We want our own tracked pool cleaning robot for people with a home pool, up to about 10 by 5 m and 2 m deep, who don't want an app. Press start on the poolside supply and it cleans the floor, walls and waterline. It has to scrub as well as suck. It should drive at 9 m a minute or more, move at least 12 m³ of water an hour, hold 2 litres (about 1 kg) of wet dirt, and stop sand down to 0.15 mm. Emptying should be a one-minute job without tools and without turning the robot over. It's a mid-priced product, so cost matters but it can't feel cheap. Plan on 30,000 a year.

The supply is bought in and fixed: 29 V, 150 W, start/stop button on it, with 15 m of four-core floating cable, 7 mm thick, ending in a sealed M16 plug. The robot must fit a 420 x 410 x 260 mm space on the shelf and weigh no more than 6.5 kg without the cable. It lives in chlorinated or salt water up to 35 °C, and in the sun. Anything electrical must be IP68. People pull it out while it's still full, so allow for 120 N in the hand, and let it drain by itself. No finger may reach anything that spins fast unless a tool has been used. Dealers must be able to change the electrics without taking the track drives apart.

We mould plastics and assemble in house. Around us we have the usual suppliers: toolmakers, rubber and foam firms, extruders, sheet metal, turning and milling, die casting, powder metal, springs, textiles, cable makers, electronics and motor houses.

# The design

**What the pool and the supply ask for**

1. Load cases.
   - Lifted out full, the hand takes 120 N. Some 56 N is the robot and the rest is water.
   - At 2 m depth, 20 kPa acts on everything that is sealed.
   - At the waterline part of the body leaves the water. I allow a quarter of the full weight, 30 N, for the tracks to haul.

2. Power. 150 W must feed suction and travel. I limit the pump motor to 3.9 A and each drive motor to 1.16 A, all at 24 V: (3.9 + 2 x 1.16) x 24 = 149 W. Nothing is left for a fourth motor, nor for the losses in cable and board. So the board also holds its whole input to 5 A, and the supply never gives more than 5 x 29 = 145 W, whatever the cable loses. At that limit the tracks slow down before the pump, whose flow holds the robot on the wall.

**One dry box in a flooded body**

3. Separate pods for three motors and the board would need four covers and wired joints under water. One box needs a lid, one cable socket and seals on three shafts. Everything else floods. The box is glass-filled PP with 3 mm walls. Fourteen screws squeeze a 3 mm O-ring into a 2.3 mm groove, 23%. No screw passes through the wall into the dry room. Water pressure pushes the lid shut.

4. Heat. The pump motor takes 3.6 A x 24 V = 86 W and gives 65 W, so 21 W stays in the box. A soft pad leads it into a 2 mm stainless plate in the box's floor, with water on the other side. At an estimated 1.4 K/W this is a 30 K rise, or 65 °C in the warmest pool. The drive motors add 2 x (21.6 - 13.2) = 17 W, which leaves by the plastic walls; the heat of the whole box has to be worked out.

**From the slot to the grille**

5. Water enters a 146 x 45 mm throat between soft lips that end 6 mm above the pool floor. It passes a flap into the basket, then the mesh, and leaves upward through a 70 mm duct at the rear. The 100 µm mesh has about 430 cm² of open windows, so at 12 m³/h the water crosses it at only 0.08 m/s.

6. A three-blade propeller, 68 mm across with 48 mm lead, sits straight on the pump motor's shaft. At 2,800 rpm it would move 28 m³/h without slip. The target needs 43% of that. With the basket out, a hand could reach the blades through the 18.5 mm gap between box lid and duct. So 42 upright bars, moulded on the box lid, ring this gap and overlap the duct by 3 mm. On a 243 mm circle they leave 243 / 42 - 1.8 = 4 mm between them at most, too little for a child's fingertip, and they stand 4.4 mm outside the blades. The water has about 29 cm² left there and passes at 1.2 m/s, which I estimate costs 2 W of the pump's 65 W.

7. Filter. A bag under the body would mean turning over a robot that still holds water. A rigid basket lifts out through a hinged lid. It holds about 2.4 litres.

**Motors that cannot stand on the rear axle**

8. Motors in line with the rear wheels would save gears. But a 36 mm motor centred on that axle reaches 18 mm behind it, and the tub's rear wall stands only 14 mm behind. Each motor is 86 mm long, so the two would also run into the upright pump motor. So the drive motors lie 77 mm ahead of the axle.

9. The gap is bridged by gears: pinion 18, idler 18, spool 17, idler 18, ring 48 on the wheel. One 19-tooth idler could span it with two fewer meshes. I accept the extra losses because the spool then lies in an open notch of the floor, where grit rinses out and hair can be cut away from below.

10. Torque and speed.
    - 90 rpm x 18/48 = 34 rpm at the wheel, which is 0.17 m/s on a 48 mm pitch radius.
    - 1.4 N m x 48/18 = 3.7 N m, or 78 N per track before losses. I expect 2 N m to remain at worst, 42 N per track, against 15 N needed. On the left the brush takes an estimated 0.3 N m x 43/17 = 0.8 N m of that, which leaves about 25 N.
    - At the 1.8 N m current limit each tooth carries 133 N. On 8 mm of face at module 1.5 that is about 37 MPa in acetal, which yields at about 65. Fatigue has to be tested.

11. A bronze Oldham disc joins each motor to its output shaft. With its slot upright, the whole box lifts out and the gears stay.

**A brush that borrows its drive**

12. A brush motor would need another seal and power that we don't have. Instead a 17-tooth pinion runs inside a 43-tooth ring on the left front wheel. The brush turns at 85 rpm, and its fins move at 0.4 m/s, over twice the travel speed. Its other end runs free, so the tracks can turn against each other. The finned TPE sleeve is stretched over a PP tube. Its fins reach 0.8 mm below the tracks.

**Tracks without a tensioner**

13. A sprung idler adds parts that jam with sand. The TPE loop is moulded 2% short and stretched over the wheels, for an estimated 35 N in each run. A 2.5 mm rib round each wheel runs in a 3.1 mm groove and keeps the track on. The wheels turn on HDPE bushes.

**Sinking, draining and lifting**

14. Vents let the air out, and two 60 cm³ foam blocks trim the nose. I estimate 5 N of weight left in water. Four rubber flaps are sucked shut in use and open when the robot is lifted.

15. The handle spans 190 mm. Resting freely on its inner screws, 204 mm apart, it sees 120 x 204 / 4 = 6,100 N mm. At the vent hole in its middle, on about 145 mm³, that gives 42 MPa, about half of what cool glass-filled PP bears. A weld line at the hole, sun and fatigue aren't in this sum; if a warm pull test fails, the hole must move. There are 41 mm for the fingers, 38 over the grille's edge.

16. Cable. A clamp on the top frame grips the bend relief between two collars, so a pull never reaches the plug. The board hangs under the box lid. Its gyroscope and the motors' encoders steer, and pump current shows when it draws air.

**Making 30,000 a year**

- Tub, side housings and side plates: moulded ABS, with draft and ribs thinner than the walls.
- Top frame, lid, covers and wheel discs: moulded ASA, for the sun.
- Box, box lid, propeller and handle: moulded PP-GF30, for stiffness.
- Wheels, gears, spools and lid button: moulded acetal, which slides well.
- Tracks, brush sleeve, slot surround and inlet flap: moulded TPE. Drain flaps: pressed EPDM.
- Basket: PP moulded onto cut mesh; its grip is welded in.
- Roller core: extruded PP, sawn and drilled.
- Heat plate and motor brackets: stamped 316. Output shafts: turned and milled 316. Coupling discs: sintered bronze.
- Bought: motors, seals, O-rings, polymer bushes, pins, connector and stainless screws.

**Assembly, from the floor up**

1. Fit drain flaps, slot surround and spool collars to the tub.
2. Build the box lid with pump motor, seals, board and propeller. Fit heat plate and drive motors to the box, close it and leak-test it.
3. Build the roller and hold it between the side housings as these are screwed on.
4. Add gears, bushes, wheels with their tracks, discs and side plates.
5. Push on the coupling discs with slots upright, lower the motor unit in and screw it down.
6. Add floats, top frame, cable and clamp, basket, lid, back cover, grille and handle.

To change the motor unit, a dealer undoes 16 screws and the cable plug, and sets both couplings upright.

**Check against the brief**

- Size: met, 381 x 368 x 230 mm over cleats, brush and handle, in 420 x 410 x 260.
- Mass: met, 5.75 kg of 6.5.
- Speed: met on the floor, 10 m a minute at rated motor speed against 9; to be tested on walls.
- Flow: to be tested.
- One-button start, scrubbing: to be tested in a 10 x 5 m pool, once the steering program, which isn't in the model yet, is written.
- Dirt: met, 2.4 litres less 0.2 for the flap's swing against 2, 0.1 mm mesh against 0.15, lifted out from above without tools. Leakage round the filter and the one minute are to be tested.
- Walls and waterline: walls to be tested, waterline missed, with 30 N to haul. At 12 m³/h the jet in the duct gives only 3.3 kg/s x 0.87 m/s = 2.9 N. Grip also relies on the faster flow through the grille and on suction under the body. I expect only 1.4 N on the front axle in water, so the nose may lift. The outlet must be narrower and lean to the rear, so that a faster jet also drives the robot forward and its nose down. Width and lean have to be worked out, and may cost flow. The model below still lacks this outlet, and can't be released without it. Even without losses, the pump motor's 65 W give a jet of only √(2 x 65 W x 3.3 kg/s) = 21 N, so a test must show whether jet, suction and tracks together haul the 30 N.
- Supply: to be tested. The shared limit caps it at 5 x 29 = 145 W. With 1 mm² cores the cable takes 5² x 0.53 = 13 W of that, so 132 W reach the robot. At motor ratings 130 W are needed, which leaves 2 W for the board. With all motors at their own limits the pump takes 94 W, and the tracks get about 36 W instead of 56 W and slow down.
- Cable: met from the middle of a long side, where the manual must put the supply: the far corner is 7.1 m away plus 2 m of depth, of 15 m. From a corner only 1.8 m would be left.
- IP68, heat at 35 °C, sun and pool chemicals: to be tested. The ABS sides stand in the sun too; if they turn brittle, they must change to ASA.
- Lifting at 120 N: the handle, the top frame and the screws are to be tested. Draining time: to be tested.
- Fingers: missed at the grille for toddlers, else to be tested at guard and grille, with a child's test finger too. With the basket out, a hand under the deck gets only as far as the bars round the propeller, whose gaps are 4 mm at most. There is no interlock, so these bars alone must keep it out. With everything shut, the grille's gaps are 7.2 mm at most, and its lock needs a tool. A toddler's 5.6 mm test finger passes them and reaches the blades, so the rings must stand closer.
- Changing the electrics: met, the track drives stay together.
- Cost: not costed, which must be done before release.
- Other weak spots: the rear idler's pin is held at one end only, in plastic. Its lean under load has to be worked out, and its boss stiffened if the teeth part. At the current limit a track could pull 100 N before losses, more than the 70 N at which its slack run goes loose, so it may skip teeth. TPE slackens with age too, so the current limit must come down, or the track be moulded shorter.

design.py (build123d, millimetres) builds the pieces and their assembly, and ends with product, the parts list, where each made piece names the folder of its shop programs. Its other words: bodies: what moves as one, the first standing still; joins: how the copies of a body hold; joints: a tree, each at 0 in the pose drawn; stops: copies that meet at the end of a range; couples: gears, screws, belts and cables; rolls: how it runs on the floor; springs: their two ends; cables: drawn only; order: each copy with the way it comes from, and how far; show: about six seconds of the product at work; along: threaded on before the wire is fixed; limbs: a latch, tab or flap that bends as part of its piece; carries: the load of its use; yearly: how many are made in a year; spec: the ratings, loads, sizes and flows of such a product; drives: what moves each axis; tools: tool points with their payload. Part 1 of 3:

FILE: design.py
"""Corded, tracked pool cleaning robot. The brush is at -y, the left track at +x."""

import math
from functools import cache

from build123d import *


WALL = 2.5
DRAFT = 1  # degrees, on walls
RIB_DRAFT = 0.6  # degrees, on ribs, bosses and bores
SHUT_OFF = 4  # degrees, where the halves of a mould slide shut on each other
CORNER_R, ROOT_R = 1.2, 1  # in the inside corners of walls, and at the roots of bosses and ribs
GATE_LAND = 2.4  # the height of a flat on which an edge gate is cut off
PRESS = 0.08  # interference of what is pressed into plastic
PILOT = {2.9: 2.3, 3.5: 2.8, 4.2: 3.4}  # mouths of the cored holes for thread-forming screws
CLEAR = {2.9: 3.3, 3.5: 4, 4.2: 4.8}

# Tracks and wheels
TRACK_IN, TRACK_OUT = 148.5, 184
TRACK_MID, TRACK_W = (TRACK_IN + TRACK_OUT) / 2, TRACK_OUT - TRACK_IN
TOOTH_PITCH, TRACK_TEETH, WHEEL_TEETH, TEETH_PER_CLEAT = 6.85, 123, 44, 3
PITCH_R = WHEEL_TEETH * TOOTH_PITCH / (2 * math.pi)
WHEELBASE = (TRACK_TEETH - WHEEL_TEETH) * TOOTH_PITCH / 2
BAND_T, TOOTH_H = 5, 3  # the band has no cords, so its middle is the pitch line
BAND_IN, BAND_OUT, CLEAT_TOP = PITCH_R - BAND_T / 2, PITCH_R + BAND_T / 2, PITCH_R + 7
CLEAT_BASE, CLEAT_W, CLEAT_BEVEL, SIPE_W, SIPE_DEEP, SIPE_AT = 13, 7.4, 1.3, 1.1, 1.4, 1.55
TRACK_STRETCH = 0.02  # the loop is moulded 16.5 mm short, which gives about 35 N in each run
FIRST_CLEAT = 5.3  # behind the front axle
GUIDE_W, GUIDE_GROOVE = 2.5, 3.1  # rib round each wheel, and the groove between the track's teeth that it runs in
FRONT = (-133, CLEAT_TOP)  # axes across the robot, as (y, z)
REAR = (FRONT[0] + WHEELBASE, CLEAT_TOP)
WHEEL_OUT, RIM_R, HUB_R, HUB_END, SPOKES = 183, 40.1, 18.7, 177, 8
STUB_D, STUB_FOOT_D, STUB_SHOULDER, STUB_END = 27.5, 32, 146.5, 177.4
BUSH_D, BUSH_FLANGE_D, BUSH_FLANGE_T, DISC_R = 32, 38, 1.7, 38.6

# Track gearing: motor pinion, idler, spool, idler, ring on the rear wheel
MODULE, BACKLASH, GEAR_IN, GEAR_W, GEAR_RIM_D = 1.5, 0.3, 136.2, 8, 19.4
SPOOL_TEETH = 17
IDLER_TEETH, PINION_TEETH, RING_TEETH = 18, 18, 48  # 90 rpm at the motor give 0.17 m/s at the track
RING_BORE_R = MODULE * (RING_TEETH - 2.5) / 2 - WALL
AXLE_D, AXLE_L, AXLE_SEAT, AXLE_BOSS_D = 8, 22, 124.8, 13  # stainless pins on which the idlers run
DOWEL_L = 30  # the front idler's pin is longer, and locates the side plate
SPOOL = (78, 22)
SPOOL_FLANGE_R, SPOOL_BARREL_R, SPOOL_RIB_R, SPOOL_JOURNAL_D = 17, 11.8, 13, 21
SPOOL_X = dict(journal=95.8, inner=104.2, barrel=106.8, middle=132.4, teeth=135.2, outer=145.2, end=147.2)
SPOOL_PIN_D, SPOOL_PIN_END, PLATE_BUSH_SEAT = 8, 156, 148.6
COLLAR_R, COLLAR_IN, COLLAR_OUT, TAB_IN, TAB_OUT = 14.5, 95.5, 103.8, 98, 103.8
NOTCH_Y, NOTCH_IN, NOTCH_SHELF, NOTCH_TOP = (47.6, 104.6), 95, 32, 40.5
CLIP_Y, CLIP_T, CLIP_BARB, TAB_WEB_T = (53, 101), 1.6, 0.9, 2.5


def centres(teeth, mate, module=MODULE):
    return module * (teeth + mate) / 2


def bearing(a, b):
    return math.degrees(math.atan2(b[1] - a[1], b[0] - a[0]))


def toward(a, angle, distance):
    return (a[0] + distance * math.cos(math.radians(angle)), a[1] + distance * math.sin(math.radians(angle)))


def between(a, to_a, b, to_b):
    """The point at these distances from a and b, on the left of the line from a to b."""
    d = math.dist(a, b)
    return toward(a, bearing(a, b) + math.degrees(math.acos((to_a**2 + d**2 - to_b**2) / (2 * to_a * d))), to_a)


def meshed(at, phase, teeth, mate_at, mate_teeth):
    """The angle at which a tooth of the mate stands, if one of this gear stands at phase."""
    line = bearing(at, mate_at)
    return line + 180 + 180 / mate_teeth - (phase - line) * teeth / mate_teeth


def mirrored(*spots):
    return [(side * x, y) for x, y in spots for side in (1, -1)]


WHEEL_PULL = 0.3  # the track draws the rear wheel toward its idler, which stands so much further off
REAR_IDLER = between(SPOOL, centres(SPOOL_TEETH, IDLER_TEETH), REAR, centres(IDLER_TEETH, RING_TEETH) + WHEEL_PULL)
FRONT_IDLER = toward(SPOOL, 138, centres(SPOOL_TEETH, IDLER_TEETH))
IDLERS = [FRONT_IDLER, REAR_IDLER]
MOTOR = toward(FRONT_IDLER, 84.7, centres(IDLER_TEETH, PINION_TEETH))

# Brush roller, turned by a pinion inside the left front wheel
BRUSH_MODULE, BRUSH_TEETH, BRUSH_RING_TEETH, BRUSH_BACKLASH = 1.25, 17, 43, 0.25
BRUSH_BOSS_END, BRUSH_GEAR_IN, BRUSH_GEAR_W = 131.5, 132.5, 13
BRUSH_RING_R = BRUSH_MODULE * (BRUSH_RING_TEETH + 2.5) / 2 + 2.4
BRUSH_WAY = 225  # degrees from the front axle
BRUSH = toward(FRONT, BRUSH_WAY, centres(BRUSH_RING_TEETH, -BRUSH_TEETH, BRUSH_MODULE))
BRUSH_R, SKIN_R, CORE_R, CORE_WALL = 44.3, 24, 21.5, 2  # the soft fins reach 0.8 under the tracks, and bend as they scrub
SKIN_BORE = 42  # the sleeve is 2.3% smaller than the core, and grips it
FIN_ROWS, FINS, FIN_PITCH, FIN_W, FIN_ROOT, FIN_TIP = 16, 9, 24.8, 19.2, 2.4, 1.6
BRUSH_HALF = ((FINS - 1) * FIN_PITCH + FIN_W) / 2
BRUSH_PINS, BRUSH_PIN_D, BRUSH_PIN_HEAD = [n * FIN_PITCH for n in (-3.5, -1.5, 1.5, 3.5)], 3.5, 4.8
CAP_R, CAP_END = 26.5, 118
JOURNAL_D, HEX_AF, ROLLER_FLOAT = 12, 10, 0.8  # the roller floats so far each way
CORE_KEYS, CORE_KEY_W, CORE_KEY_H, SPIGOT_L = 4, 2, 3, 14
PINION_ROOM_R = 12.3  # hollow in each stub

# Chassis tub
FLOOR_Z, TUB_X, TUB_FRONT, TUB_REAR = 24, 122.7, -91.3, 151.4
TUB_BOW, TUB_CORNER, TUB_BILGE = 600, 26, 8
FACET, FACET_WAY, FACET_RISE = (109.5, 129.5), 38, 30  # the bevel under each stern corner: where it leaves the floor, and the degrees at which it faces and rises
RIM_Z, FLANGE_Z = 102, 103
RECESS = 3
SLOT_X, SLOT_Y = 86, (-80.6, -17.6)
THROAT_X, THROAT_Y, THROAT_TOP, THROAT_WALL = 73, (-73, -28), 37, 2
LIP_X, LIP_Y, LIP_Z, LIP_TABS, SLIT_W, SIDE_FIN_X = 72.4, (-74, -24.8), 6, 6, 1.2, 77.5
DRAIN_X, DRAIN_W, DRAIN_L, DRAIN_R, DRAIN_Y = 104.6, 29.8, 57.5, 8, (-52.7, 7.9)
FLAP_T, FLAP_TAB, PLUG_D, PLUG_PITCH = 2, 17, 4, 14
PANEL_X, PANEL_FRONT, PANEL_CORNER_Y, PANEL_REAR, PANEL_DEEP = 85.5, 18.3, 128.5, 136, 5
PANEL_RIB_X, PANEL_RIB_W = 12.6, 1.7
PANEL_SLOTS, PANEL_PADS = [(32.5, 43, 9), (16.2, 130.5, 6.5)], [(82.5, 58), (82.5, 96)]
GATE_MARK, GATE_MARK_D = (0, -0.6), 10.6
BROW_VENTS, BROW_VENT = mirrored((119.5, -155)), (2.6, 6.6)
SIDE_SCREWS, SIDE_BOSS_END = [(-75, 42), (-75, 88), (28, 42), (95, 88)], 135
FRAME_SCREWS, FRAME_SEAT = mirrored((70, -108), (48, 161)), 120
FLOAT_X, FLOAT_Y, FLOAT_H = (8, 108), (-148, -118), 20  # closed-cell; they leave the flooded robot 5 N heavy, 1.4 N of it on the front axle

# Side housings and side plates
HOUSING_R, HOUSING_IN, HOUSING_RIM, HOUSING_MID = 45.5, 122.5, 145, 148
HOUSING_MID_Y, SLOPE_X, NOTCH_PARTING = (-85, 89), 117.6, 127.5
DOME_R, DOME_X, DOME_Z = 125, 100, 82  # the ball that closes each tail: its radius, and its crown, which lies over the rear axle
SCOOP, SCOOP_R, SCOOP_RIM_R, SCOOP_LEAN = (97, 40), 39, 5, 24  # the dished facet in the dome's front; it leans out from the edge of the tub's floor by so many degrees
CHEEK_X, CHEEK_R, CHEEK_RELIEF_R = 117.5, 39, 30
SEAM_W, NOSE_SEAM_AT = 0.6, 207  # degrees about the front axle
DENT_DEEP, DENT_ROWS = 1.2, [(-88, 3, 5.3, (128, 134.7, 141.4)), (44.2, 2, 3.2, (126.3, 130.8, 135.3, 139.8))]  # y, length, width, each x
PLATE_Y = (FRONT[0] + REAR[0]) / 2
PLATE_OUT, PLATE_HALF_L, PLATE_HALF_H, PLATE_CUT_R = 182.5, 97, 41.4, 49.5
PLATE_SCREWS = [(PLATE_Y - 30, 72), (PLATE_Y + 30, 72), (PLATE_Y, 30)]
NOSE_RIBS = [(FRONT, at) for at in [toward(FRONT, angle, HOUSING_R) for angle in (90, 135, 180, BRUSH_WAY, 285)] + SIDE_SCREWS[:2]]
HOUSING_RIBS = [
    *[(REAR, toward(REAR, angle, HOUSING_R)) for angle in (90, 45, 0, -45, -90)], (REAR, SIDE_SCREWS[3]), (MOTOR, SIDE_SCREWS[3]), (MOTOR, PLATE_SCREWS[1]),
    *[(FRONT_IDLER, at) for at in (SIDE_SCREWS[2], MOTOR, REAR_IDLER)], *[(REAR_IDLER, at) for at in (MOTOR, SIDE_SCREWS[3], REAR, (REAR[0], FLOOR_Z - 5))],
]
HOUSING_RIB_END = GEAR_IN - 1.2  # just under the gears, to keep the rear idler's axle upright
PLATE_RIB_END, PLATE_RIB_T, PLATE_RIB_TOP = 150, 1, FRONT[1] + PLATE_HALF_H - 1.7
PLATE_RIBS = [  # they hold the spool's boss against the thrust of the gears
    *[(at, (at[0], PLATE_RIB_TOP)) for at in (SPOOL, MOTOR)], *[(MOTOR, at) for at in (PLATE_SCREWS[1], (SPOOL[0], MOTOR[1]))],
    *[(FRONT_IDLER, at) for at in (SPOOL, MOTOR, PLATE_SCREWS[2], (SPOOL[0], 48))],
]

# Motor unit
BOX_X, BOX_Y, BOX_CORNER, BOX_WALL, BOX_DRAFT = 99.6, (39.3, 136), 5, 3, 0.75
BOX_Z, BOX_TOP, BOX_FLANGE_T, BOX_FLANGE_W, BOX_LID_T = 44.5, 128, 4, 15.5, 3.5
BOX_FLOOR = BOX_Z + BOX_WALL
BOX_FLARE = (BOX_TOP - BOX_Z - BOX_WALL) * math.tan(math.radians(BOX_DRAFT))
ORING_D, ORING_AT, GROOVE_W, GROOVE_DEEP, LID_SCREW_AT = 3, 3.6, 4, 2.3, 10.8
LID_SCREWS = mirrored(*[(x, y) for x in (20, 60, 97) for y in (BOX_Y[0] - BOX_FLARE - LID_SCREW_AT, BOX_Y[1] + BOX_FLARE + LID_SCREW_AT)], (BOX_X + BOX_FLARE + LID_SCREW_AT, 90))
EARS, EAR_W = mirrored((131.5, 33), (131.5, 122)), 14
MOTOR_FACE, MOTOR_D, GEARBOX_L, MOTOR_CAN_L, ENCODER_L, MOTOR_PCD, MOTOR_NOSE_D = 94.8, 36, 33, 47, 6, 28, 16
MOTOR_SHAFT_L, SHAFT_D, SHAFT_FLAT = 20.5, 8, 7
BRACKET_T, BRACKET_HALF, BRACKET_TAB, BRACKET_HOLES, BRACKET_REACH = 2, 16, (22, 40), (22, 34), 40
BRACKET_SCREWS = mirrored(*[(MOTOR_FACE - inward, MOTOR[0] + sum(BRACKET_TAB) / 2) for inward in BRACKET_HOLES])
SEAL_OD, SEAL_W, SEAL_SEAT, SEAL_BOSS_END = 22, 7, 102.5, 110  # DIN 3760 8 x 22 x 7
COUPLING_D, COUPLING_IN, COUPLING_L, TANG_T, TANG_L, TANG_GAP = 16, 111, 12, 3.5, 5, 0.7  # Oldham coupling; each tang stands TANG_GAP off its slot's floor
COUPLING_SLOT, SLOT_DRAFT, OUTPUT_IN = TANG_T + 0.12, 0.25, COUPLING_IN + COUPLING_L - TANG_L + TANG_GAP
OUTPUT_COLLAR_D, OUTPUT_COLLAR, OUTPUT_SHOULDER, OUTPUT_END_D, OUTPUT_END, JOURNAL_PLAY = 11, (134.8, 135.8), 147.2, 6, 155.5, 0.03
COUPLING_ROOM_D, COUPLING_ROOM_END, BUSH_BOSS_END = 18.5, 124.3, 133.5
PUMP, PUMP_FACE, PUMP_D, PUMP_L, PUMP_FLANGE = (0, 106.5), 118, 54, 70, (76, 54, 3)
PUMP_SCREWS = mirrored((32, PUMP[1] - 20), (32, PUMP[1] + 20))
PROP_Z, PROP_HUB_D, PROP_HUB_H, PROP_SEAT, PROP_R, PROP_LEAD, BLADES, BLADE_ARC, BLADE_T = 147, 14, 18, 15, 34, 48, 3, 96, 2.2
ROOT_ARC = 118
SOCKET, SOCKET_HOLE, PLUG_H = (-72, 98), 16, 23
BOARD_AT, BOARD_SIZE, BOARD_T, BOARD_Z, BOARD_HOLE_IN = (69.5, 88), (56, 90), 1.6, 120, 4.5
BOARD_HOLES = [(i * (BOARD_SIZE[0] / 2 - BOARD_HOLE_IN), j * (BOARD_SIZE[1] / 2 - BOARD_HOLE_IN)) for i in (1, -1) for j in (1, -1)]
BOARD_SCREWS = [(BOARD_AT[0] + x, BOARD_AT[1] + y) for x, y in BOARD_HOLES]
BOARD_PLUGS = {"supply": (8, 38.5), "pump": (22, 18), "left": (-9.5, -39), "right": (9.5, -39)}
HEAT_PAD_D, HEAT_PAD_T = 43, 4  # squeezed to 3.5 between the pump motor and the heat plate: 1.4 K/W to the water
HEAT_PLATE, HEAT_PLATE_CORNER, HEAT_RING, HEAT_GROOVE = (68, 58, 2), 7, (48, 2), (2.7, 1.5)  # the O-ring's bore and cord; its groove's width and depth
HEAT_HOLES = mirrored((27, 21), (27, -21))
HEAT_SCREWS = [(PUMP[0] + x, PUMP[1] + y) for x, y in HEAT_HOLES]
POUCH, POUCH_SIZE = (-64, 117.5), (46, 28, 8)

BASKET_X, BASKET_Y, BASKET_WALL, BASKET_DRAFT, BASKET_CORNER, BASKET_LIP = 104, (-86, 20), 2, 2, 8, 4.5
INLET_X, INLET_Y, INLET_TOP, SHELF_Y = 70, (-70, -28.5), 53, -13
INLET_PLUGS, INLET_RIB_PITCH = [(x, -20.5) for x in (-50, 0, 50)], 22.4
WINDOW_Z, WINDOW_BAR, MESH_T, MESH_LAP = (58, 160), 6, 0.3, 3
WINDOW_HALF = (88, 37)  # of the long and the short sides
WINDOW_COLUMNS = (4, 2)
KEY_X, KEY_W, KEY_H, KEY_LOW = 93, 2, 3.8, 135  # ribs on the front wall only: turned round, the basket stands on the deck and the lid stays open
BAR_W, BAR_H, BAR_T = 18, 9, 1.6

# Upper body: the brow over the brush, and the rest
BODY_X, BROW_Y, BODY_REAR, BROW_DEPTH = 146, -183, 184, 22.5
DECK_Z, TOP_Z, HEIGHT = 168, 192, 229
CROWN_Z = DECK_Z + 0.3  # the rim of lid and back cover
BAR_SEAT = DECK_Z + BASKET_WALL - BAR_T  # the basket's bar lies flush with its rim
SPLIT_Y, SEAM, TONGUE_X, HINGE, HINGE_PIN_D, HINGE_PIN_L = 29, 1, 40, (40, 186.8), 5, 6.5
LATCH_Y, LATCH_TRAVEL, LATCH_BITE, LATCH_X, LATCH_END = -100, 5.5, 2.8, 22, -55
LATCH_SCREWS, LATCH_LOW, LATCH_BACK, TRAY_T = mirrored((14.5, -64)), 181, -46.5, 2
THUMB_X, THUMB_Y, THUMB_TOP = 11, (-93, -79), TOP_Z + 8  # high enough to pinch, and to lift the lid by
SPRING_D, SPRING_Y, SPRING_Z = 5.5, (-76, -58), 185.6
VENT_D, LID_VENTS = 8, mirrored((34, -95))  # let the air out, so that the robot sinks
BLEED_D, BLEEDS = 4, mirrored((60, -33))  # those over the basket are small, so that the pump draws little through them
COVER_SCREWS, COVER_SEAT = mirrored((62, 42), (97, 126)), 181
WELL_X, WELL_Y, WELL_Z = 52, 49.5, 176  # sunk in the back cover, it leaves 41 mm for the fingers under the handle
DUCT_R, DUCT_Z, GRILLE_R, VANES = 35, 150, 43, 12
GUARD_R, GUARD_TOP, GUARD_BARS, GUARD_BAR_T = (38.4, 41.4), DUCT_Z + 3, 42, 1.8  # bars on the box lid, round the propeller and the duct's lower end; no gap takes a child's finger
LOCK_AT, LOCK_D, LOCK_PITCH, LOCK_L = 52, 6, 1, 16
LOCK = (0, PUMP[1] + LOCK_AT)
CABLE_D, PLUG_WAY = 7, 60  # fingers reach the plug through the deck
CLAMP, CLAMP_Z, CLAMP_W, CLAMP_PITCH, CLAMP_SQUEEZE, RELIEF_D, RELIEF_L = (SOCKET[0], 137), 176.5, 8, 23, 0.4, 12, 54
CLAMP_SCREWS = [(CLAMP[0] + n * CLAMP_PITCH / 2, CLAMP[1]) for n in (1, -1)]
HANDLE_Y, HANDLE_W, HANDLE_X, HANDLE_FOOT_IN, GRIP_H = 65, 24, 123, 95, 12
HANDLE_SCREWS, HANDLE_SEAT, HANDLE_LIP, HANDLE_RIBS = mirrored((102, HANDLE_Y), (114.5, HANDLE_Y)), 179, 196, (12, 36, 60)

UP = (Align.CENTER, Align.CENTER, Align.MIN)
CUT = Mode.SUBTRACT


# Features. Each works on the part that is being built.

def slope(degrees):
    return math.tan(math.radians(degrees))


def level(z):
    return Plane.XY.offset(z)


def pegs(spots, root, tip, d, mode=Mode.ADD, draft=RIB_DRAFT):
    """Round bosses or cored holes along z, d across at the tip and wider toward the root."""
    height = abs(tip - root)
    with Locations(*[Location((x, y, root), (0 if tip > root else 180, 0, 0)) for x, y in spots]):
        if draft:
            Cone(d / 2 + height * slope(draft), d / 2, height, align=UP, mode=mode)
        else:
            Cylinder(d / 2, height, align=UP, mode=mode)


def bores(spots, mouth, end, d, lead=0.4):
    """Straight holes along z, with a lead-in at the mouth."""
    pegs(spots, mouth, end, d, CUT, 0)
    if lead:
        pegs(spots, mouth, mouth + math.copysign(lead, end - mouth), d, CUT, 45)


def cored(spots, mouth, floor, d):
    """Blind holes along +z with a rounded floor, which is d across."""
    with BuildPart(mode=Mode.PRIVATE) as holes:
        pegs(spots, mouth, floor, d)
        fillet(holes.edges().group_by(Axis.Z)[-1], ROOT_R)
    add(holes.part, mode=CUT)


def pilots(spots, mouth, end, screw):
    """Cored holes for thread-forming screws; they narrow from the mouth by the draft."""
    pegs(spots, mouth, end, PILOT[screw] - 2 * abs(end - mouth) * slope(RIB_DRAFT), CUT)
    pegs(spots, mouth, mouth + math.copysign(0.5, end - mouth), PILOT[screw] - 0.1, CUT, 45)


def blocks(boxes, root, tip, corner=0.0, mode=Mode.ADD, draft=DRAFT):
    """Pads, ribs or pockets along z. Each box (x0, x1, y0, y1) is their size at the root; they narrow toward the tip."""
    way = 1 if tip > root else -1
    with BuildSketch(Plane((0, 0, root), (1, 0, 0), (0, 0, way))) as plan:
        for x0, x1, y0, y1 in boxes:
            with Locations(((x0 + x1) / 2, way * (y0 + y1) / 2)):
                if corner:
                    RectangleRounded(abs(x1 - x0), abs(y1 - y0), corner)
                else:
                    Rectangle(abs(x1 - x0), abs(y1 - y0))
    extrude(plan.sketch, abs(tip - root), dir=(0, 0, way), taper=draft, mode=mode)


def ribs(pairs, root, tip, thick):
    """Ribs that stand along z between pairs of points, and are so thick at the tip."""
    way, height = 1 if tip > root else -1, abs(tip - root)
    for a, b in pairs:
        with BuildSketch(Plane((0, 0, root), (1, 0, 0), (0, 0, way))) as plan:
            with Locations(((a[0] + b[0]) / 2, way * (a[1] + b[1]) / 2)):
                Rectangle(math.dist(a, b), thick + 2 * height * slope(RIB_DRAFT), rotation=way * bearing(a, b))
        extrude(plan.sketch, height, dir=(0, 0, way), taper=RIB_DRAFT)


def about(spots, width, length):
    return [(x - width / 2, x + width / 2, y - length / 2, y + length / 2) for x, y in spots]


def both_sides(x0, x1, y0, y1):
    return [(x0, x1, y0, y1), (-x1, -x0, y0, y1)]


def blend(part, radius=ROOT_R):
    """Rounds the corners in which the last feature meets the part."""
    fillet(part.edges(Select.NEW), radius)


def outline(plane, points):
    """A closed outline; a third number rounds that corner."""
    with BuildSketch(plane) as sketch:
        with BuildLine():
            Polyline(*[point[:2] for point in points], close=True)
        make_face()
        for x, y, radius in [point for point in points if len(point) > 2]:
            fillet(sketch.vertices().sort_by_distance((x, y, 0))[0], radius)
    return sketch.sketch


def turned(points, mode=Mode.ADD):
    """A section of (radius, z), revolved about z."""
    revolve(outline(Plane.XZ, points), Axis.Z, mode=mode)


def tapered(near, far, mode=Mode.ADD):
    loft([near.faces()[0], far.faces()[0]], ruled=True, mode=mode)


def gear(z, module, teeth, backlash, shrink=0.0, tip=1.0, root=1.25):
    """Outline of 20 degree involute teeth, one of them on +x. shrink draws it in all round, for draft."""
    pitch = module * teeth / 2
    base, outer, inner = pitch * math.cos(math.radians(20)), pitch + tip * module - shrink, pitch - root * module - shrink
    involute = lambda r: math.tan(a := math.acos(base / r)) - a
    half = lambda r: math.degrees((math.pi * module - backlash) / (4 * pitch) + involute(pitch) - involute(r) - shrink / base)
    start = max(base, inner)
    with BuildSketch(level(z)) as sketch:
        with BuildLine():
            for k in range(teeth):
                spot = lambda r, side, k=k: toward((0, 0), 360 * k / teeth + side * half(max(r, start)), r)
                for side in (-1, 1):
                    ThreePointArc(*[spot(r, side) for r in (start, (start + outer) / 2, outer)])
                    if inner < start:
                        Line(spot(inner, side), spot(start, side))
                Line(spot(outer, -1), spot(outer, 1))
                Line(spot(inner, 1), spot(inner, -1, k + 1))
        make_face()
    return sketch.sketch


def d_shape(z, play, flats):
    """The 8 mm shaft with one flat or two; the first faces +x."""
    with BuildSketch(level(z)) as sketch:
        Circle(SHAFT_D / 2 + play)
        with PolarLocations(SHAFT_FLAT + play, flats):
            Rectangle(SHAFT_D, 2 * SHAFT_D, mode=CUT)
    return sketch.sketch


def shaft_flats(z0, z1, flats):
    blocks(both_sides(SHAFT_FLAT - SHAFT_D / 2, SHAFT_D, -SHAFT_D, SHAFT_D)[:flats], z0, z1, mode=CUT, draft=0)


def tang(end, root):
    """Two flats on a shaft's end, which face +x and -x."""
    blocks(both_sides(TANG_T / 2, SHAFT_D, -SHAFT_D, SHAFT_D), root, end, mode=CUT, draft=0)


def pull_plugs(spots, root, way, through):
    """Rubber stems whose heads are pulled through a wall."""
    neck = root + way * through
    pegs(spots, root, neck, PLUG_D, draft=0)
    pegs(spots, neck, neck + way * 3, PLUG_D - 1.6, draft=26)


# The skin of the upper body

def skin_plan(z, half, front, rear, depth):
    """Straight sides between two half ellipses."""
    with BuildSketch(level(z)) as plan:
        with BuildLine():
            EllipticalCenterArc((0, front + depth), half, depth, start_angle=180, arc_size=180)
            Line((half, front + depth), (half, rear - depth))
            EllipticalCenterArc((0, rear - depth), half, depth, start_angle=0, arc_size=180)
            Line((-half, rear - depth), (-half, front + depth))
        make_face()
    return plan.sketch


def rebate_plan(z, inset):
    """The step inside the frame's rim, which shuts on the tub's flange so that the pump draws through the slot."""
    return skin_plan(z, BODY_X - 1.4 - inset, BROW_Y + 3.3 + inset, BODY_REAR - 1.4 - inset, BROW_DEPTH)


def skin_row(share):
    """Height, and how far side, front and rear are drawn in, from the rim (0) to the flat top (1)."""
    whole = math.radians(82)
    rise = (TOP_Z - RIM_Z) * math.sin(share * whole) / math.sin(whole)
    curl = (1 - math.cos(share * whole)) / (1 - math.cos(whole))
    return rise, 0.04 * rise + 56 * curl**1.5, 0.52 * rise + 33 * curl**2, 0.04 * rise + 28 * curl**1.5


@cache
def skin(inset=0.0):
    """The upper body as one solid, or the room that lies inset inside it."""
    sections, start = [], -0.02 if inset else 0
    for k in range(9):
        share = start + (1 - start) * k / 8
        row, ahead = skin_row(share), skin_row(share + 0.001)
        drop = inset * row[0] / (TOP_Z - RIM_Z)
        leans = [math.atan2(b - a, ahead[0] - row[0]) for a, b in zip(row[1:], ahead[1:])]
        side, front, rear = [a + (inset - drop * math.sin(lean)) / math.cos(lean) for a, lean in zip(row[1:], leans)]
        sections.append(skin_plan(RIM_Z + row[0] - drop, BODY_X - side, BROW_Y + front, BODY_REAR - rear, BROW_DEPTH + 0.27 * row[0] - 0.6 * inset))
    with BuildPart() as body:
        loft([s.faces()[0] for s in sections])
    return body.part


@cache
def tub_body(inset=0.0, bevelled=True):
    """The tub as one solid, or the room that lies inset inside it."""
    top = FLANGE_Z + (8 if inset else 1)
    out = (top - FLOOR_Z) * slope(DRAFT) - inset
    x, rear, bow = TUB_X + out, TUB_REAR + out, TUB_BOW + out
    corner_y = rear - bow + math.sqrt(bow**2 - x**2)
    with BuildPart() as body:
        with BuildSketch(Plane((0, 0, top), (1, 0, 0), (0, 0, -1))) as stern:
            with BuildLine():
                Polyline((x, -corner_y), (x, -70), (-x, -70), (-x, -corner_y))
                ThreePointArc((-x, -corner_y), (0, -rear), (x, -corner_y))
            make_face()
            fillet(stern.vertices().group_by(Axis.Y)[0], TUB_CORNER + out)
        extrude(amount=top - FLOOR_Z - inset, dir=(0, 0, -1), taper=DRAFT)
        fillet([e for e in body.edges().group_by(Axis.Z)[0] if e.center().Y > 75], TUB_BILGE - inset)
        if bevelled:
            for at, way in zip(mirrored(FACET), (FACET_WAY, 180 - FACET_WAY)):
                split(bisect_by=Plane((*at, FLOOR_Z), z_dir=(*toward((0, 0), way, -slope(FACET_RISE)), 1)).offset(inset))
        blocks([(-x, x, TUB_FRONT - out, 96)], top, FLOOR_Z + inset, 4 + out)
    return body.part


def panel_recess(root, tip, out, mode):
    x, corner_y = PANEL_X + out, PANEL_CORNER_Y + out
    with BuildSketch(level(root)) as plan:
        with BuildLine():
            Polyline((-x, corner_y), (-x, PANEL_FRONT - out), (x, PANEL_FRONT - out), (x, corner_y))
            ThreePointArc((x, corner_y), (0, PANEL_REAR + out), (-x, corner_y))
        make_face()
        fillet(plan.vertices(), 4 + out)
    extrude(plan.sketch, tip - root, dir=(0, 0, 1), taper=2 * DRAFT, mode=mode)


def spool_pockets(out, reach, mode):
    """The stepped pockets in which the spools lie, from NOTCH_IN to reach on both sides."""
    (y0, y1), y = NOTCH_Y, SPOOL[0]
    shelf, top, lean = NOTCH_SHELF + out, NOTCH_TOP + out, 0.4
    section = [(y0 - out - lean, FLOOR_Z - 4), (y0 - out, shelf), (y - 20 - out / 2, shelf), (y - 14 - out / 2, top), (y + 14 + out / 2, top), (y + 20 + out / 2, shelf), (y1 + out, shelf), (y1 + out + lean, FLOOR_Z - 4)]
    for side in (1, -1):
        with BuildPart(mode=Mode.PRIVATE) as pocket:
            extrude(outline(Plane.YZ, section), reach, dir=(side, 0, 0))
            x = NOTCH_IN - out
            extrude(outline(Plane.XZ, [(side * x, FLOOR_Z - 5), (side * (x + 0.5), top + 1), (-side, top + 1), (-side, FLOOR_Z - 5)]), 200, both=True, mode=CUT)
        add(pocket.part, mode=mode)


DRAINS = mirrored(*[(DRAIN_X, y) for y in DRAIN_Y])
DRAIN_WAYS = [1, 1, -1, -1]  # from each flap's fixed end toward its free end


@cache
def tub_room(inset):
    """The inside of the tub, over the recesses of its floor."""
    with BuildPart() as room:
        add(tub_body(inset))
        rim = inset - 0.5
        blocks([(-SLOT_X - rim - 0.4, SLOT_X + rim + 0.4, SLOT_Y[0] - rim, SLOT_Y[1] + rim)], FLOOR_Z, FLOOR_Z + RECESS + inset, 2 + rim, CUT, 2 * DRAFT)
        for drain in DRAINS:
            blocks(about([drain], DRAIN_W + 2 * rim, DRAIN_L + 2 * rim), FLOOR_Z, FLOOR_Z + RECESS + inset, DRAIN_R + rim, CUT, 2 * DRAFT)
        panel_recess(FLOOR_Z, FLOOR_Z + PANEL_DEEP + inset, inset, CUT)
        spool_pockets(inset, 135, CUT)
    return room.part


def make_chassis_tub():
    top = FLANGE_Z + WALL
    with BuildPart() as tub:
        add(tub_body())
        tapered(rebate_plan(FLANGE_Z, 0.35), rebate_plan(top, 0.42))
        blend(tub, CORNER_R)
        for side in (1, -1):  # draft under the flange, for the side slides
            extrude(outline(Plane.XZ, [(side * 126, FLANGE_Z), (side * 150, FLANGE_Z + 0.4), (side * 150, FLANGE_Z - 1)]), 200, both=True, mode=CUT)
            with Locations(*[Location((side * 121, y, z), (0, side * 90, 0)) for y, z in SIDE_SCREWS]):  # bosses that locate the side housings
                Cone(4.7, 4.5, SIDE_BOSS_END - 121, align=UP)
            blend(tub)
        add(offset(tub_room(WALL + CORNER_R), CORNER_R, kind=Kind.ARC, mode=Mode.PRIVATE), mode=CUT)
        for side in (1, -1):
            with Locations(*[Location((side * SIDE_BOSS_END, y, z), (0, -side * 90, 0)) for y, z in SIDE_SCREWS]):
                Cone(PILOT[4.2] / 2, PILOT[4.2] / 2 - 0.12, 11.6, align=UP, mode=CUT)
                Cone(2.15, 1.65, 0.5, align=UP, mode=CUT)
            with Locations(Location((side * 118, *MOTOR), (0, side * 90, 0))):  # room for the coupling
                Cylinder(COUPLING_ROOM_D / 2, 10, align=UP, mode=CUT)
        spool_pockets(0, 135, CUT)
        fillet([e for e in tub.edges() if abs(e.center().Z - NOTCH_TOP) < 0.01 and NOTCH_IN < abs(e.center().X) < TUB_X - WALL and e.length > 20], CORNER_R)
        blocks([box for y, way in zip(CLIP_Y, (1, -1)) for box in both_sides(TAB_IN - 0.3, TAB_OUT + 0.3, y - CLIP_T / 2 - 0.1 - (way < 0), y + CLIP_T / 2 + 0.1 + (way > 0))], NOTCH_SHELF - 1, NOTCH_SHELF + WALL + 2, mode=CUT, draft=0)

        # suction slot and drain windows
        blocks([(-SLOT_X, SLOT_X, *SLOT_Y)], FLOOR_Z, FLOOR_Z + RECESS, 2, CUT)
        gap = THROAT_WALL + 0.2
        blocks([(-THROAT_X - gap, THROAT_X + gap, THROAT_Y[0] - gap, THROAT_Y[1] + gap)], FLOOR_Z, FLOOR_Z + 8, 1, CUT, 0)
        blocks(about(DRAINS, DRAIN_W, DRAIN_L), FLOOR_Z, FLOOR_Z + RECESS, DRAIN_R, CUT)
        blocks(about([(x, y + way * n) for (x, y), way in zip(DRAINS, DRAIN_WAYS) for n in (-0.5, 17)], DRAIN_W - 8, 15), FLOOR_Z, FLOOR_Z + 8, 5, CUT, 0)
        pegs([(x + n * PLUG_PITCH / 2, y - way * (DRAIN_L - FLAP_TAB) / 2) for (x, y), way in zip(DRAINS, DRAIN_WAYS) for n in (1, -1)], FLOOR_Z, FLOOR_Z + 8, PLUG_D + 0.1, CUT, 0)

        # oval vents under the brow, with raised rims
        width, length = BROW_VENT
        blocks(about(BROW_VENTS, width + 2.4, length + 2.4), FLANGE_Z + 0.5, FLANGE_Z - 1, width / 2 + 1.1)
        blocks(about(BROW_VENTS, width, length), FLANGE_Z - 1.5, top + 0.5, width / 2 - 0.1, CUT)

        # ribbed panel under the motor unit
        with BuildPart(mode=CUT) as recess:
            panel_recess(FLOOR_Z, FLOOR_Z + PANEL_DEEP, 0, Mode.ADD)
            fillet(recess.edges().group_by(Axis.Z)[-1], ROOT_R)
        run, middle = PANEL_CORNER_Y - PANEL_FRONT - 2, (PANEL_CORNER_Y + PANEL_FRONT) / 2
        with BuildSketch(Plane((0, 0, FLOOR_Z + PANEL_DEEP + 0.5), (1, 0, 0), (0, 0, -1))):
            with Locations((0, -middle)):
                Rectangle(math.hypot(2 * PANEL_X, run), PANEL_RIB_W, rotation=math.degrees(math.atan2(run, 2 * PANEL_X - 2)))
        diagonal = extrude(amount=PANEL_DEEP + 0.5, taper=2 * DRAFT)
        mirror(diagonal, Plane.YZ)
        blocks(both_sides(PANEL_RIB_X - PANEL_RIB_W / 2, PANEL_RIB_X + PANEL_RIB_W / 2, PANEL_FRONT - 1, PANEL_REAR + 1), FLOOR_Z + PANEL_DEEP + 0.5, FLOOR_Z, draft=2 * DRAFT)
        blocks(about(mirrored(*PANEL_PADS), 7, 6), FLOOR_Z + PANEL_DEEP + 0.5, FLOOR_Z + PANEL_DEEP - 0.8)
        blocks([box for x, y, length in PANEL_SLOTS for box in about(mirrored((x, y)), 2.2, length)], FLOOR_Z + PANEL_DEEP - 0.5, FLOOR_Z + 9, 1, CUT, 0)
        with BuildSketch(level(FLOOR_Z)):
            with Locations(GATE_MARK):
                Circle(GATE_MARK_D / 2)
                Circle(GATE_MARK_D / 2 - 1, mode=CUT)
        extrude(amount=0.5, mode=CUT)

        # bosses for the motor unit and the top frame, and fences for the floats
        for spots, seat in ((EARS, BOX_TOP - BOX_FLANGE_T), (FRAME_SCREWS, FRAME_SEAT)):
            pegs(spots, top - 0.5, seat, 8.4)
            blend(tub)
            pilots(spots, seat, top, 4.2)
        (x0, x1), (y0, y1) = FLOAT_X, FLOAT_Y
        blocks([*both_sides(x0 + 15, x1 - 15, y0 - 1.7, y0 - 0.1), *both_sides(x0 + 8, x0 + 48, y1 + 0.1, y1 + 1.7), *both_sides(x0 - 1.7, x0 - 0.1, y0 + 5, y1 - 5), *both_sides(x1 + 0.1, x1 + 1.7, y0 + 5, y1 - 5)], top - 0.5, top + 5)
    return tub.part


# Pieces of the sides are drawn with z pointing outboard: their x is the robot's y, and their y its z.

def housing_band(inset, low, mode):
    radius = HOUSING_R - inset + (HOUSING_MID - HOUSING_RIM) * slope(DRAFT)
    with BuildSketch(Plane((0, 0, HOUSING_MID + inset), (1, 0, 0), (0, 0, -1))) as plan:
        with Locations((PLATE_Y, -FRONT[1])):
            SlotCenterToCenter(WHEELBASE, 2 * radius)
    extrude(plan.sketch, HOUSING_MID + inset - low, dir=(0, 0, -1), taper=DRAFT, mode=mode)


PINION_ROOMS = [toward(axle, BRUSH_WAY, math.dist(FRONT, BRUSH)) for axle in (FRONT, REAR)]


def stub_rooms(inset, corner=0.0):
    """The hollows of the two wheel stubs round their screw bosses, which are cored from the inboard side."""
    inset += corner
    with BuildPart() as rooms:
        pegs([FRONT, REAR], 96, STUB_SHOULDER - inset, STUB_FOOT_D - 2 * inset)
        pegs([FRONT, REAR], STUB_SHOULDER - inset - 1, STUB_END - inset, STUB_D - 2 * inset)
        pegs(PINION_ROOMS, STUB_END + 1, BRUSH_BOSS_END - inset, 2 * (PINION_ROOM_R + inset), CUT)
        pegs([BRUSH], BRUSH_BOSS_END, 95, JOURNAL_D + 2 + 2 * inset, CUT)
        pegs([FRONT, REAR], STUB_END, STUB_END - 11.8 - inset, 3.2 + 2 * inset, CUT)
        if corner:
            offset(rooms.solids(), corner, kind=Kind.ARC)
    return rooms.part


def nose_cheek(inset):
    """The rounded cheek on the nose's inner face, which runs out round the roller's cap."""
    face, top, rim = HOUSING_IN + inset, CHEEK_X + inset, HOUSING_R - 0.6 - inset
    with BuildPart() as cheek:
        with BuildSketch(Plane.XZ):
            with BuildLine():
                RadiusArc((rim, face), (CHEEK_R - inset / 2, top), 12 - inset)
                Polyline((CHEEK_R - inset / 2, top), (23 + inset, top), (22 + inset, face + 0.5), (rim, face + 0.5), (rim, face))
            make_face()
        revolve(axis=Axis.Z)
        y, z = BRUSH[0] - FRONT[0], BRUSH[1] - FRONT[1]
        pegs([(y, z)], CHEEK_X - 1, HOUSING_IN + 4, 2 * (CHEEK_RELIEF_R - 0.7 + 1.2 * inset), CUT, 10)
        blocks([(-8 - inset, 60, -60, 60), (-30, 0, -60, z)], CHEEK_X - 1, HOUSING_IN + 4, mode=CUT, draft=5)
    return cheek.part


def notch_block(faces, leans, low):
    """A block across the housing's underside. faces: its front, rear and top at NOTCH_PARTING, which lean by so many degrees toward outboard."""
    plans = []
    for z in (low, HOUSING_MID + 12):
        front, rear, top = [face + (z - NOTCH_PARTING) * slope(lean) for face, lean in zip(faces, leans)]
        plans.append(outline(level(z), [(front, -40), (rear, -40), (rear, top), (front, top)]))
    with BuildPart() as block:
        tapered(*plans)
    return block.part


def spool_notch():
    """The outboard part of the notch in which the spool lies."""
    return notch_block((NOTCH_Y[0] - 1.4, NOTCH_Y[1] - 0.5, 29), (-RIB_DRAFT, SHUT_OFF, RIB_DRAFT), NOTCH_PARTING)


def tail_dome(inset):
    """A ball's cap, drawn out forward to the spool. Its front is scooped out along the edge of the tub's floor."""
    centre = (0, DOME_Z, DOME_X + DOME_R)
    with BuildPart() as dome:
        with BuildSketch(Plane(centre, (1, 0, 0), (0, -1, 0))):
            with Locations((REAR[0] / 2, 0)):
                SlotCenterToCenter(REAR[0], 2 * (DOME_R - inset))
            Rectangle(8 * DOME_R, 2 * DOME_R, align=(Align.CENTER, Align.MAX), mode=CUT)
        revolve(axis=Axis(centre, (1, 0, 0)))
        dish = Plane((*SCOOP, SLOPE_X - (SCOOP[1] - FLOOR_Z) * slope(SCOOP_LEAN)), (1, 0, 0), (0, slope(SCOOP_LEAN), 1)).offset(inset)
        with BuildPart(dish, mode=CUT) as scoop:
            Cylinder(SCOOP_R + inset, 30, rotation=(0, 0, 180), align=(Align.CENTER, Align.CENTER, Align.MAX))
            fillet(scoop.edges().filter_by(GeomType.CIRCLE).sort_by(Axis.Z)[-1], SCOOP_RIM_R + inset)
        blocks([(-200, SPOOL[0], -100, 250)], 90, 400, mode=CUT, draft=0)
    return dome.part


@cache
def housing_body(inset=0.0):
    """A side housing as one solid, or the room that lies inset inside it."""
    bottom, y0 = FRONT[1] - HOUSING_R, NOTCH_Y[0] - 1.3
    with BuildPart(mode=Mode.PRIVATE) as inner_face:
        add(tail_dome(inset))
        blocks([(-200, SPOOL[0] + 10, 0, 110)], HOUSING_IN + inset, 160, draft=0)
    with BuildPart() as body:
        housing_band(inset, DOME_X - 1, Mode.ADD)
        add(inner_face.part, mode=Mode.INTERSECT)
        add(Pos(*FRONT) * nose_cheek(inset))
        add(Plane.YZ.to_local_coords(tub_body(-0.15 - inset, bevelled=not inset)), mode=CUT)
        # the sloping inner face below the tub's floor
        foot, crest = HOUSING_IN + 1.2 + inset, SLOPE_X + 1.5 * inset
        tapered(outline(level(foot), [(TUB_FRONT - 9 + inset, bottom + 0.6 + inset), (y0 - inset, bottom + 0.6 + inset), (y0 - inset, FLOOR_Z - 0.2 - inset), (TUB_FRONT - 9 + inset, FLOOR_Z - 0.2 - inset)]),
                outline(level(crest), [(TUB_FRONT + inset, FLOOR_Z - 1.4 - inset), (y0 - 0.2 - inset, FLOOR_Z - 1.4 - inset), (y0 - 0.2 - inset, FLOOR_Z - 0.35 - inset), (TUB_FRONT + inset, FLOOR_Z - 0.35 - inset)]))
        if inset:  # walls ahead of and behind the spool
            add(notch_block((y0 - inset + 0.3, NOTCH_Y[1] + inset + 0.2, FLOOR_Z + 1.2 + inset), (RIB_DRAFT, -RIB_DRAFT, -SHUT_OFF), 110), mode=CUT)
    return body.part


def housing_room():
    """The gear room between stubs, bosses and the ribs that keep them upright. It is drawn small and then grown, which rounds its corners."""
    r = CORNER_R
    posts = [([FRONT, REAR], HOUSING_MID + 5, STUB_FOOT_D - 0.1), ([BRUSH], BRUSH_BOSS_END, JOURNAL_D + 7), ([MOTOR], BUSH_BOSS_END, SHAFT_D + 7),
             (IDLERS, GEAR_IN - 0.8, AXLE_BOSS_D), (SIDE_SCREWS, SIDE_BOSS_END + WALL, 13.6), (PLATE_SCREWS, HOUSING_MID + 5, 8.3)]
    with BuildPart() as room:
        add(housing_body(WALL + r))
        for spots, end, d in posts:
            pegs(spots, 96, end + r, d + 2 * r, CUT)
        offset(amount=r, kind=Kind.ARC)
        with BuildPart(mode=CUT):
            ribs(NOSE_RIBS, 96, BRUSH_BOSS_END - 0.2, 0.6 * WALL)
            ribs(HOUSING_RIBS, 96, HOUSING_RIB_END, 0.6 * WALL)
            pegs([MOTOR], GEAR_IN, BUSH_BOSS_END - 0.2, SHAFT_D + 8, CUT)  # room for the bush's flange
    return room.part


@cache
def make_side_housing_left():
    y0, y1 = NOTCH_Y[0] - 1.3, NOTCH_Y[1] - 0.6
    with BuildPart() as stub:
        root = STUB_D / 2 + (STUB_END - STUB_SHOULDER) * slope(RIB_DRAFT)
        turned([(0, HOUSING_RIM - 1), (STUB_FOOT_D / 2 + 1, HOUSING_RIM - 1), (STUB_FOOT_D / 2 + 1, STUB_SHOULDER), (root, STUB_SHOULDER, 0.5), (STUB_D / 2, STUB_END), (0, STUB_END)])
    with BuildPart() as pinion_room:
        r = PINION_ROOM_R
        turned([(0, BRUSH_BOSS_END), (r, BRUSH_BOSS_END, ROOT_R), (r + (STUB_END + 1 - BRUSH_BOSS_END) * slope(RIB_DRAFT), STUB_END + 1), (0, STUB_END + 1)])
    with BuildPart() as housing:
        add(housing_body())
        blocks([(-200, HOUSING_MID_Y[0], 0, 110), (HOUSING_MID_Y[1], 200, 0, 110)], HOUSING_MID + 1, HOUSING_RIM, mode=CUT)
        with Locations(FRONT, REAR):
            add(stub.part)
        add(housing_room(), mode=CUT)
        with Locations(*PINION_ROOMS):
            add(pinion_room.part, mode=CUT)
        # notch for the spool
        blocks([(y0 - 0.4, y1 + 0.4, -5, FLOOR_Z + 0.7)], 100, NOTCH_PARTING + 0.5, mode=CUT, draft=RIB_DRAFT)
        add(spool_notch(), mode=CUT)
        pegs([SPOOL], 100, 130, 2 * SPOOL_FLANGE_R + 3, CUT)
        # the drain windows bite through the slope's crest, so that the flaps swing clear
        blocks([(y - DRAIN_L / 2 + 1, y + DRAIN_L / 2 - 1, 12, FLOOR_Z + 3) for y in DRAIN_Y], SLOPE_X - 1, DRAIN_X + DRAIN_W / 2 + 0.1, mode=CUT, draft=30)
        # two rows of dents in the underside, a seam along the front row and one across the nose
        bottom = FRONT[1] - HOUSING_R
        for y, length, width, places in DENT_ROWS:
            with Locations(*[(y, bottom, x) for x in places]):
                Box(length, 2 * DENT_DEEP, width, mode=CUT)
        y, length, *_ = DENT_ROWS[0]
        with Locations(Location((y - length / 2, bottom, HOUSING_IN), 90), Location((*toward(FRONT, NOSE_SEAM_AT, HOUSING_R), HOUSING_IN), NOSE_SEAM_AT)):
            Box(2 * SEAM_W, SEAM_W, HOUSING_MID - HOUSING_IN, align=UP, mode=CUT)

        # hollows and seats of the stubs and bosses
        add(stub_rooms(2.2, ROOT_R), mode=CUT)
        pilots([FRONT, REAR], STUB_END, STUB_END - 12.2, 4.2)
        bores(IDLERS, GEAR_IN - 0.8, AXLE_SEAT, AXLE_D - PRESS)
        pegs(SIDE_SCREWS, 110, SIDE_BOSS_END, 9.3, CUT)
        for y, z in SIDE_SCREWS:  # lead-ins, which clear the roots of the tub's bosses
            pegs([(y, z)], TUB_X - 1, TUB_X + (z - FLOOR_Z) * slope(DRAFT) + ROOT_R, 9.4, CUT, 45)
        pegs(SIDE_SCREWS, SIDE_BOSS_END - 1, HOUSING_RIM, CLEAR[4.2], CUT, 0)
        pilots(PLATE_SCREWS, HOUSING_MID, 127, 4.2)
        bores([BRUSH], HOUSING_IN, BRUSH_BOSS_END + 1, JOURNAL_D + 2 - PRESS)
        pegs([MOTOR], 110, COUPLING_ROOM_END, COUPLING_ROOM_D, CUT)
        bores([MOTOR], BUSH_BOSS_END, 110, SHAFT_D + 2 - PRESS)
    return housing.part

def make_side_housing_right():
    with BuildPart() as housing:
        add(make_side_housing_left())
        mirror(about=Plane.XY, mode=Mode.REPLACE)
    return housing.part


def plate_plan(z, inset):
    inset += (z - HOUSING_MID) * slope(DRAFT)
    with BuildSketch(level(z)) as plan:
        Rectangle(2 * (PLATE_HALF_L - inset), 2 * (PLATE_HALF_H - inset))
        with Locations((WHEELBASE / 2, 0), (-WHEELBASE / 2, 0)):
            Circle(PLATE_CUT_R + inset, mode=CUT)
        fillet(plan.vertices(), 4.6 - inset)
    return plan.sketch


@cache
def plate_body(inset=0.0):
    with BuildPart() as body:
        tapered(plate_plan(HOUSING_MID - inset, inset), plate_plan(PLATE_OUT - inset, inset))
        fillet(body.edges().group_by(Axis.Z)[-1], 3.2 - inset)
        with BuildSketch(Plane((0, 0, PLATE_OUT + 1), (1, 0, 0), (0, 0, -1))):  # sunk field
            SlotOverall(90 + 2 * inset, 22 + 2 * inset)
        extrude(amount=3 + inset, taper=20, mode=CUT)
    return body.part


def on_plate(*spots):
    return [(y - PLATE_Y, z - FRONT[1]) for y, z in spots]


def make_side_plate():
    """One piece serves both sides, so each boss has a twin that stays empty. The front idler's axle and a slotted cup over the lowest screw's boss locate it."""
    screws, face, inside = on_plate(*PLATE_SCREWS), PLATE_OUT - 1.5, PLATE_OUT - WALL
    seats = [(SPOOL, SPOOL_PIN_D + 2 - PRESS, 9.2), (MOTOR, OUTPUT_END_D + 2 - PRESS, 7.6)]
    dowels, dowel_end = mirrored(*on_plate(FRONT_IDLER)), AXLE_SEAT + DOWEL_L + 0.4
    with BuildPart() as plate:
        add(plate_body())
        add(plate_body(WALL), mode=CUT)
        pegs(screws, face, HOUSING_MID, 13)
        blend(plate)
        pegs(screws[2:], HOUSING_MID, HOUSING_MID - 3, 12.8)
        for at, bore, depth in seats:
            pegs(mirrored(*on_plate(at)), inside + 0.2, PLATE_BUSH_SEAT, bore + 4.3)
            if at == MOTOR:  # the spool's boss grows out of the wall
                blend(plate)
        pegs(dowels, inside + 0.2, PLATE_BUSH_SEAT, AXLE_D + 4.4)
        blend(plate)
        ribs([pair for a, b in PLATE_RIBS for pair in zip(mirrored(*on_plate(a)), mirrored(*on_plate(b)))], inside + 0.2, PLATE_RIB_END, PLATE_RIB_T)
        for depth, width, lean in ((3, 8.55, RIB_DRAFT), (0.5, 9.4, 45)):
            with BuildSketch(level(HOUSING_MID - 3)):
                with Locations(screws[2]):
                    SlotOverall(width + 0.8, width)
            extrude(amount=depth, taper=lean, mode=CUT)
        pegs(screws, PLATE_OUT + 1, HOUSING_MID + WALL, 9, CUT)
        pegs(screws, HOUSING_MID - 1, PLATE_OUT, CLEAR[4.2], CUT, 0)
        for at, bore, depth in seats:
            spots = mirrored(*on_plate(at))
            bores(spots, PLATE_BUSH_SEAT, PLATE_BUSH_SEAT + depth, bore)
            pegs(spots, PLATE_BUSH_SEAT, PLATE_BUSH_SEAT + depth - 3, bore, CUT)
            cored(spots, PLATE_BUSH_SEAT + depth - 0.1, inside, bore - 1)
        pegs(dowels, PLATE_BUSH_SEAT, dowel_end, AXLE_D + 0.02, CUT)
        pegs(dowels, PLATE_BUSH_SEAT, PLATE_BUSH_SEAT + 0.4, AXLE_D + 0.15, CUT, 45)
        cored(dowels, dowel_end - 0.1, inside, AXLE_D - 1.4)
        blocks(about(mirrored(*on_plate(SPOOL)), 16, 20), HOUSING_MID - 1, PLATE_BUSH_SEAT, mode=CUT)  # room for the bush's flange
    return plate.part


def on_track(run):
    """The place at this distance along the track's pitch line, rearward from under the front axle; +y points outward."""
    arc = math.pi * PITCH_R
    run %= 2 * (WHEELBASE + arc)
    if run < WHEELBASE:
        return Location((run, 0), 180)
    if run < WHEELBASE + arc:
        return Location((WHEELBASE, 0), 180 + math.degrees((run - WHEELBASE) / PITCH_R))
    if run < 2 * WHEELBASE + arc:
        return Location((2 * WHEELBASE + arc - run, 0), 0)
    return Location((0, 0), math.degrees((run - 2 * WHEELBASE - arc) / PITCH_R))


def track_loop(share):
    """The track, with its pitch line this share of the length that it has on the wheels."""
    base, less = share * WHEELBASE, (1 - share) * PITCH_R
    places = [on_track(FIRST_CLEAT + k * TOOTH_PITCH) for k in range(TRACK_TEETH)]
    stations = [Pos((share - 1) * place.position) * place * Pos(0, -less) for place in places]
    foot, half = BAND_OUT - 0.9, TRACK_W / 2
    with BuildPart() as cleat:
        with BuildSketch():
            with BuildLine():
                for side in (1, -1):
                    RadiusArc((side * CLEAT_BASE / 2, foot), (side * CLEAT_W / 2, CLEAT_TOP), side * 9)
                Line((-CLEAT_W / 2, CLEAT_TOP), (CLEAT_W / 2, CLEAT_TOP))
                Line((-CLEAT_BASE / 2, foot), (CLEAT_BASE / 2, foot))
            make_face()
            with Locations((SIPE_AT, CLEAT_TOP), (-SIPE_AT, CLEAT_TOP)):
                Rectangle(SIPE_W, 2 * SIPE_DEEP, mode=CUT)
        extrude(amount=half, both=True)
        for side in (1, -1):
            extrude(outline(Plane.YZ, [(CLEAT_TOP - 1.6, side * half), (CLEAT_TOP, side * (half - CLEAT_BEVEL)), (CLEAT_TOP, side * half)]), CLEAT_BASE, both=True, mode=CUT)
    with BuildPart() as track:
        with BuildSketch():
            with Locations((base / 2, 0)):
                SlotCenterToCenter(base, 2 * (BAND_OUT - less))
                SlotCenterToCenter(base, 2 * (BAND_IN - less), mode=CUT)
            with Locations(*stations):
                Polygon((1.6, BAND_IN + 0.3), (-1.6, BAND_IN + 0.3), (-0.75, BAND_IN - TOOTH_H), (0.75, BAND_IN - TOOTH_H), align=None)
        extrude(amount=half, both=True)
        with BuildSketch():
            with Locations((base / 2, 0)):
                SlotCenterToCenter(base, 2 * (BAND_IN - less))
        extrude(amount=GUIDE_GROOVE / 2, both=True, mode=CUT)
        with Locations(*stations[::TEETH_PER_CLEAT]):
            add(cleat.part)
    return track.part


def make_track():
    """Drawn as it lies stretched on its wheels."""
    return track_loop(1)


def wheel_teeth(z, shrink):
    """The rim's outline, with a groove for the track's teeth on +x."""
    top, low = BAND_IN - 0.03 - shrink, BAND_IN - TOOTH_H - 0.25 - shrink
    corners = [(top, -1.8 - shrink), (low, -0.95 - shrink), (low, 0.95 + shrink), (top, 1.8 + shrink)]
    return outline(level(z), [toward((0, 0), 360 * k / WHEEL_TEETH + math.degrees(across / r), r) for k in range(WHEEL_TEETH) for r, across in corners])


@cache
def wheel_blank():
    web, guide = TRACK_IN + WALL, (TRACK_MID - GUIDE_W / 2, TRACK_MID + GUIDE_W / 2)
    with BuildPart() as wheel:
        tapered(wheel_teeth(guide[0], 0), wheel_teeth(TRACK_IN, 0.18))
        tapered(wheel_teeth(guide[1], 0), wheel_teeth(WHEEL_OUT, 0.18))
        pegs([(0, 0)], *guide, 2 * BAND_IN, draft=0)
        turned([(0, HUB_END), (HUB_R, HUB_END), (HUB_R + 0.3, web, CORNER_R), (RIM_R - 0.35, web, CORNER_R), (RIM_R, WHEEL_OUT + 1), (0, WHEEL_OUT + 1)], CUT)
        with BuildSketch(level(web - 0.5)):
            with PolarLocations((HUB_R + RIM_R) / 2, SPOKES):
                Rectangle(RIM_R - HUB_R + 2, 1.9)
        extrude(amount=HUB_END - web - 3, taper=RIB_DRAFT)
        pegs([(0, 0)], TRACK_IN - 1, HUB_END + 1, BUSH_D + 0.2, CUT)
        pegs([(0, 0)], TRACK_IN, TRACK_IN + 0.6, BUSH_D + 0.8, CUT, 45)
        with Locations((0, 0, TRACK_IN)):
            with PolarLocations(HUB_R + 3.8, SPOKES, 180 / SPOKES):  # drain holes
                Cylinder(1.5, 2 * WALL + 1, mode=CUT)
    return wheel.part


def make_rear_wheel():
    depth = TRACK_IN - GEAR_IN
    with BuildPart() as wheel:
        add(wheel_blank())
        with BuildPart(mode=Mode.PRIVATE) as ring:
            tapered(gear(TRACK_IN, MODULE, RING_TEETH, BACKLASH), gear(GEAR_IN, MODULE, RING_TEETH, BACKLASH, depth * slope(RIB_DRAFT)))
            turned([(0, GEAR_IN), (RING_BORE_R + depth * slope(RIB_DRAFT), GEAR_IN), (RING_BORE_R, TRACK_IN, CORNER_R), (0, TRACK_IN)], CUT)
        add(ring.part)
    return wheel.part


def make_front_wheel():
    depth = TRACK_IN - BRUSH_GEAR_IN
    with BuildPart() as wheel:
        add(wheel_blank())
        with BuildPart(mode=Mode.PRIVATE) as ring:  # inner teeth for the brush pinion
            pegs([(0, 0)], TRACK_IN, BRUSH_GEAR_IN, 2 * BRUSH_RING_R)
            gaps = dict(module=BRUSH_MODULE, teeth=BRUSH_RING_TEETH, backlash=-BRUSH_BACKLASH, tip=1.25, root=0.8)
            tapered(gear(BRUSH_GEAR_IN, **gaps, shrink=-depth / 2 * slope(RIB_DRAFT)), gear(TRACK_IN, **gaps, shrink=depth / 2 * slope(RIB_DRAFT)), CUT)
        add(ring.part)
    return wheel.part


def make_wheel_bush():
    top = STUB_SHOULDER + BUSH_FLANGE_T
    with BuildPart() as bush:
        pegs([(0, 0)], STUB_SHOULDER, top, BUSH_FLANGE_D, draft=0)
        pegs([(0, 0)], top, STUB_END, BUSH_D)
        pegs([(0, 0)], STUB_SHOULDER, STUB_END, STUB_D + 0.3, CUT)
        pegs([(0, 0)], STUB_SHOULDER, STUB_SHOULDER + 0.5, STUB_D + 0.9, CUT, 45)
        with BuildSketch(Plane((0, 0, STUB_END), (1, 0, 0), (0, 0, -1))):  # two lugs bear on the edges of the stub's hollow
            with PolarLocations(STUB_D / 2, 2, -41.5, 83, endpoint=True):
                Circle(1.3)
        extrude(amount=12, taper=RIB_DRAFT)
    return bush.part
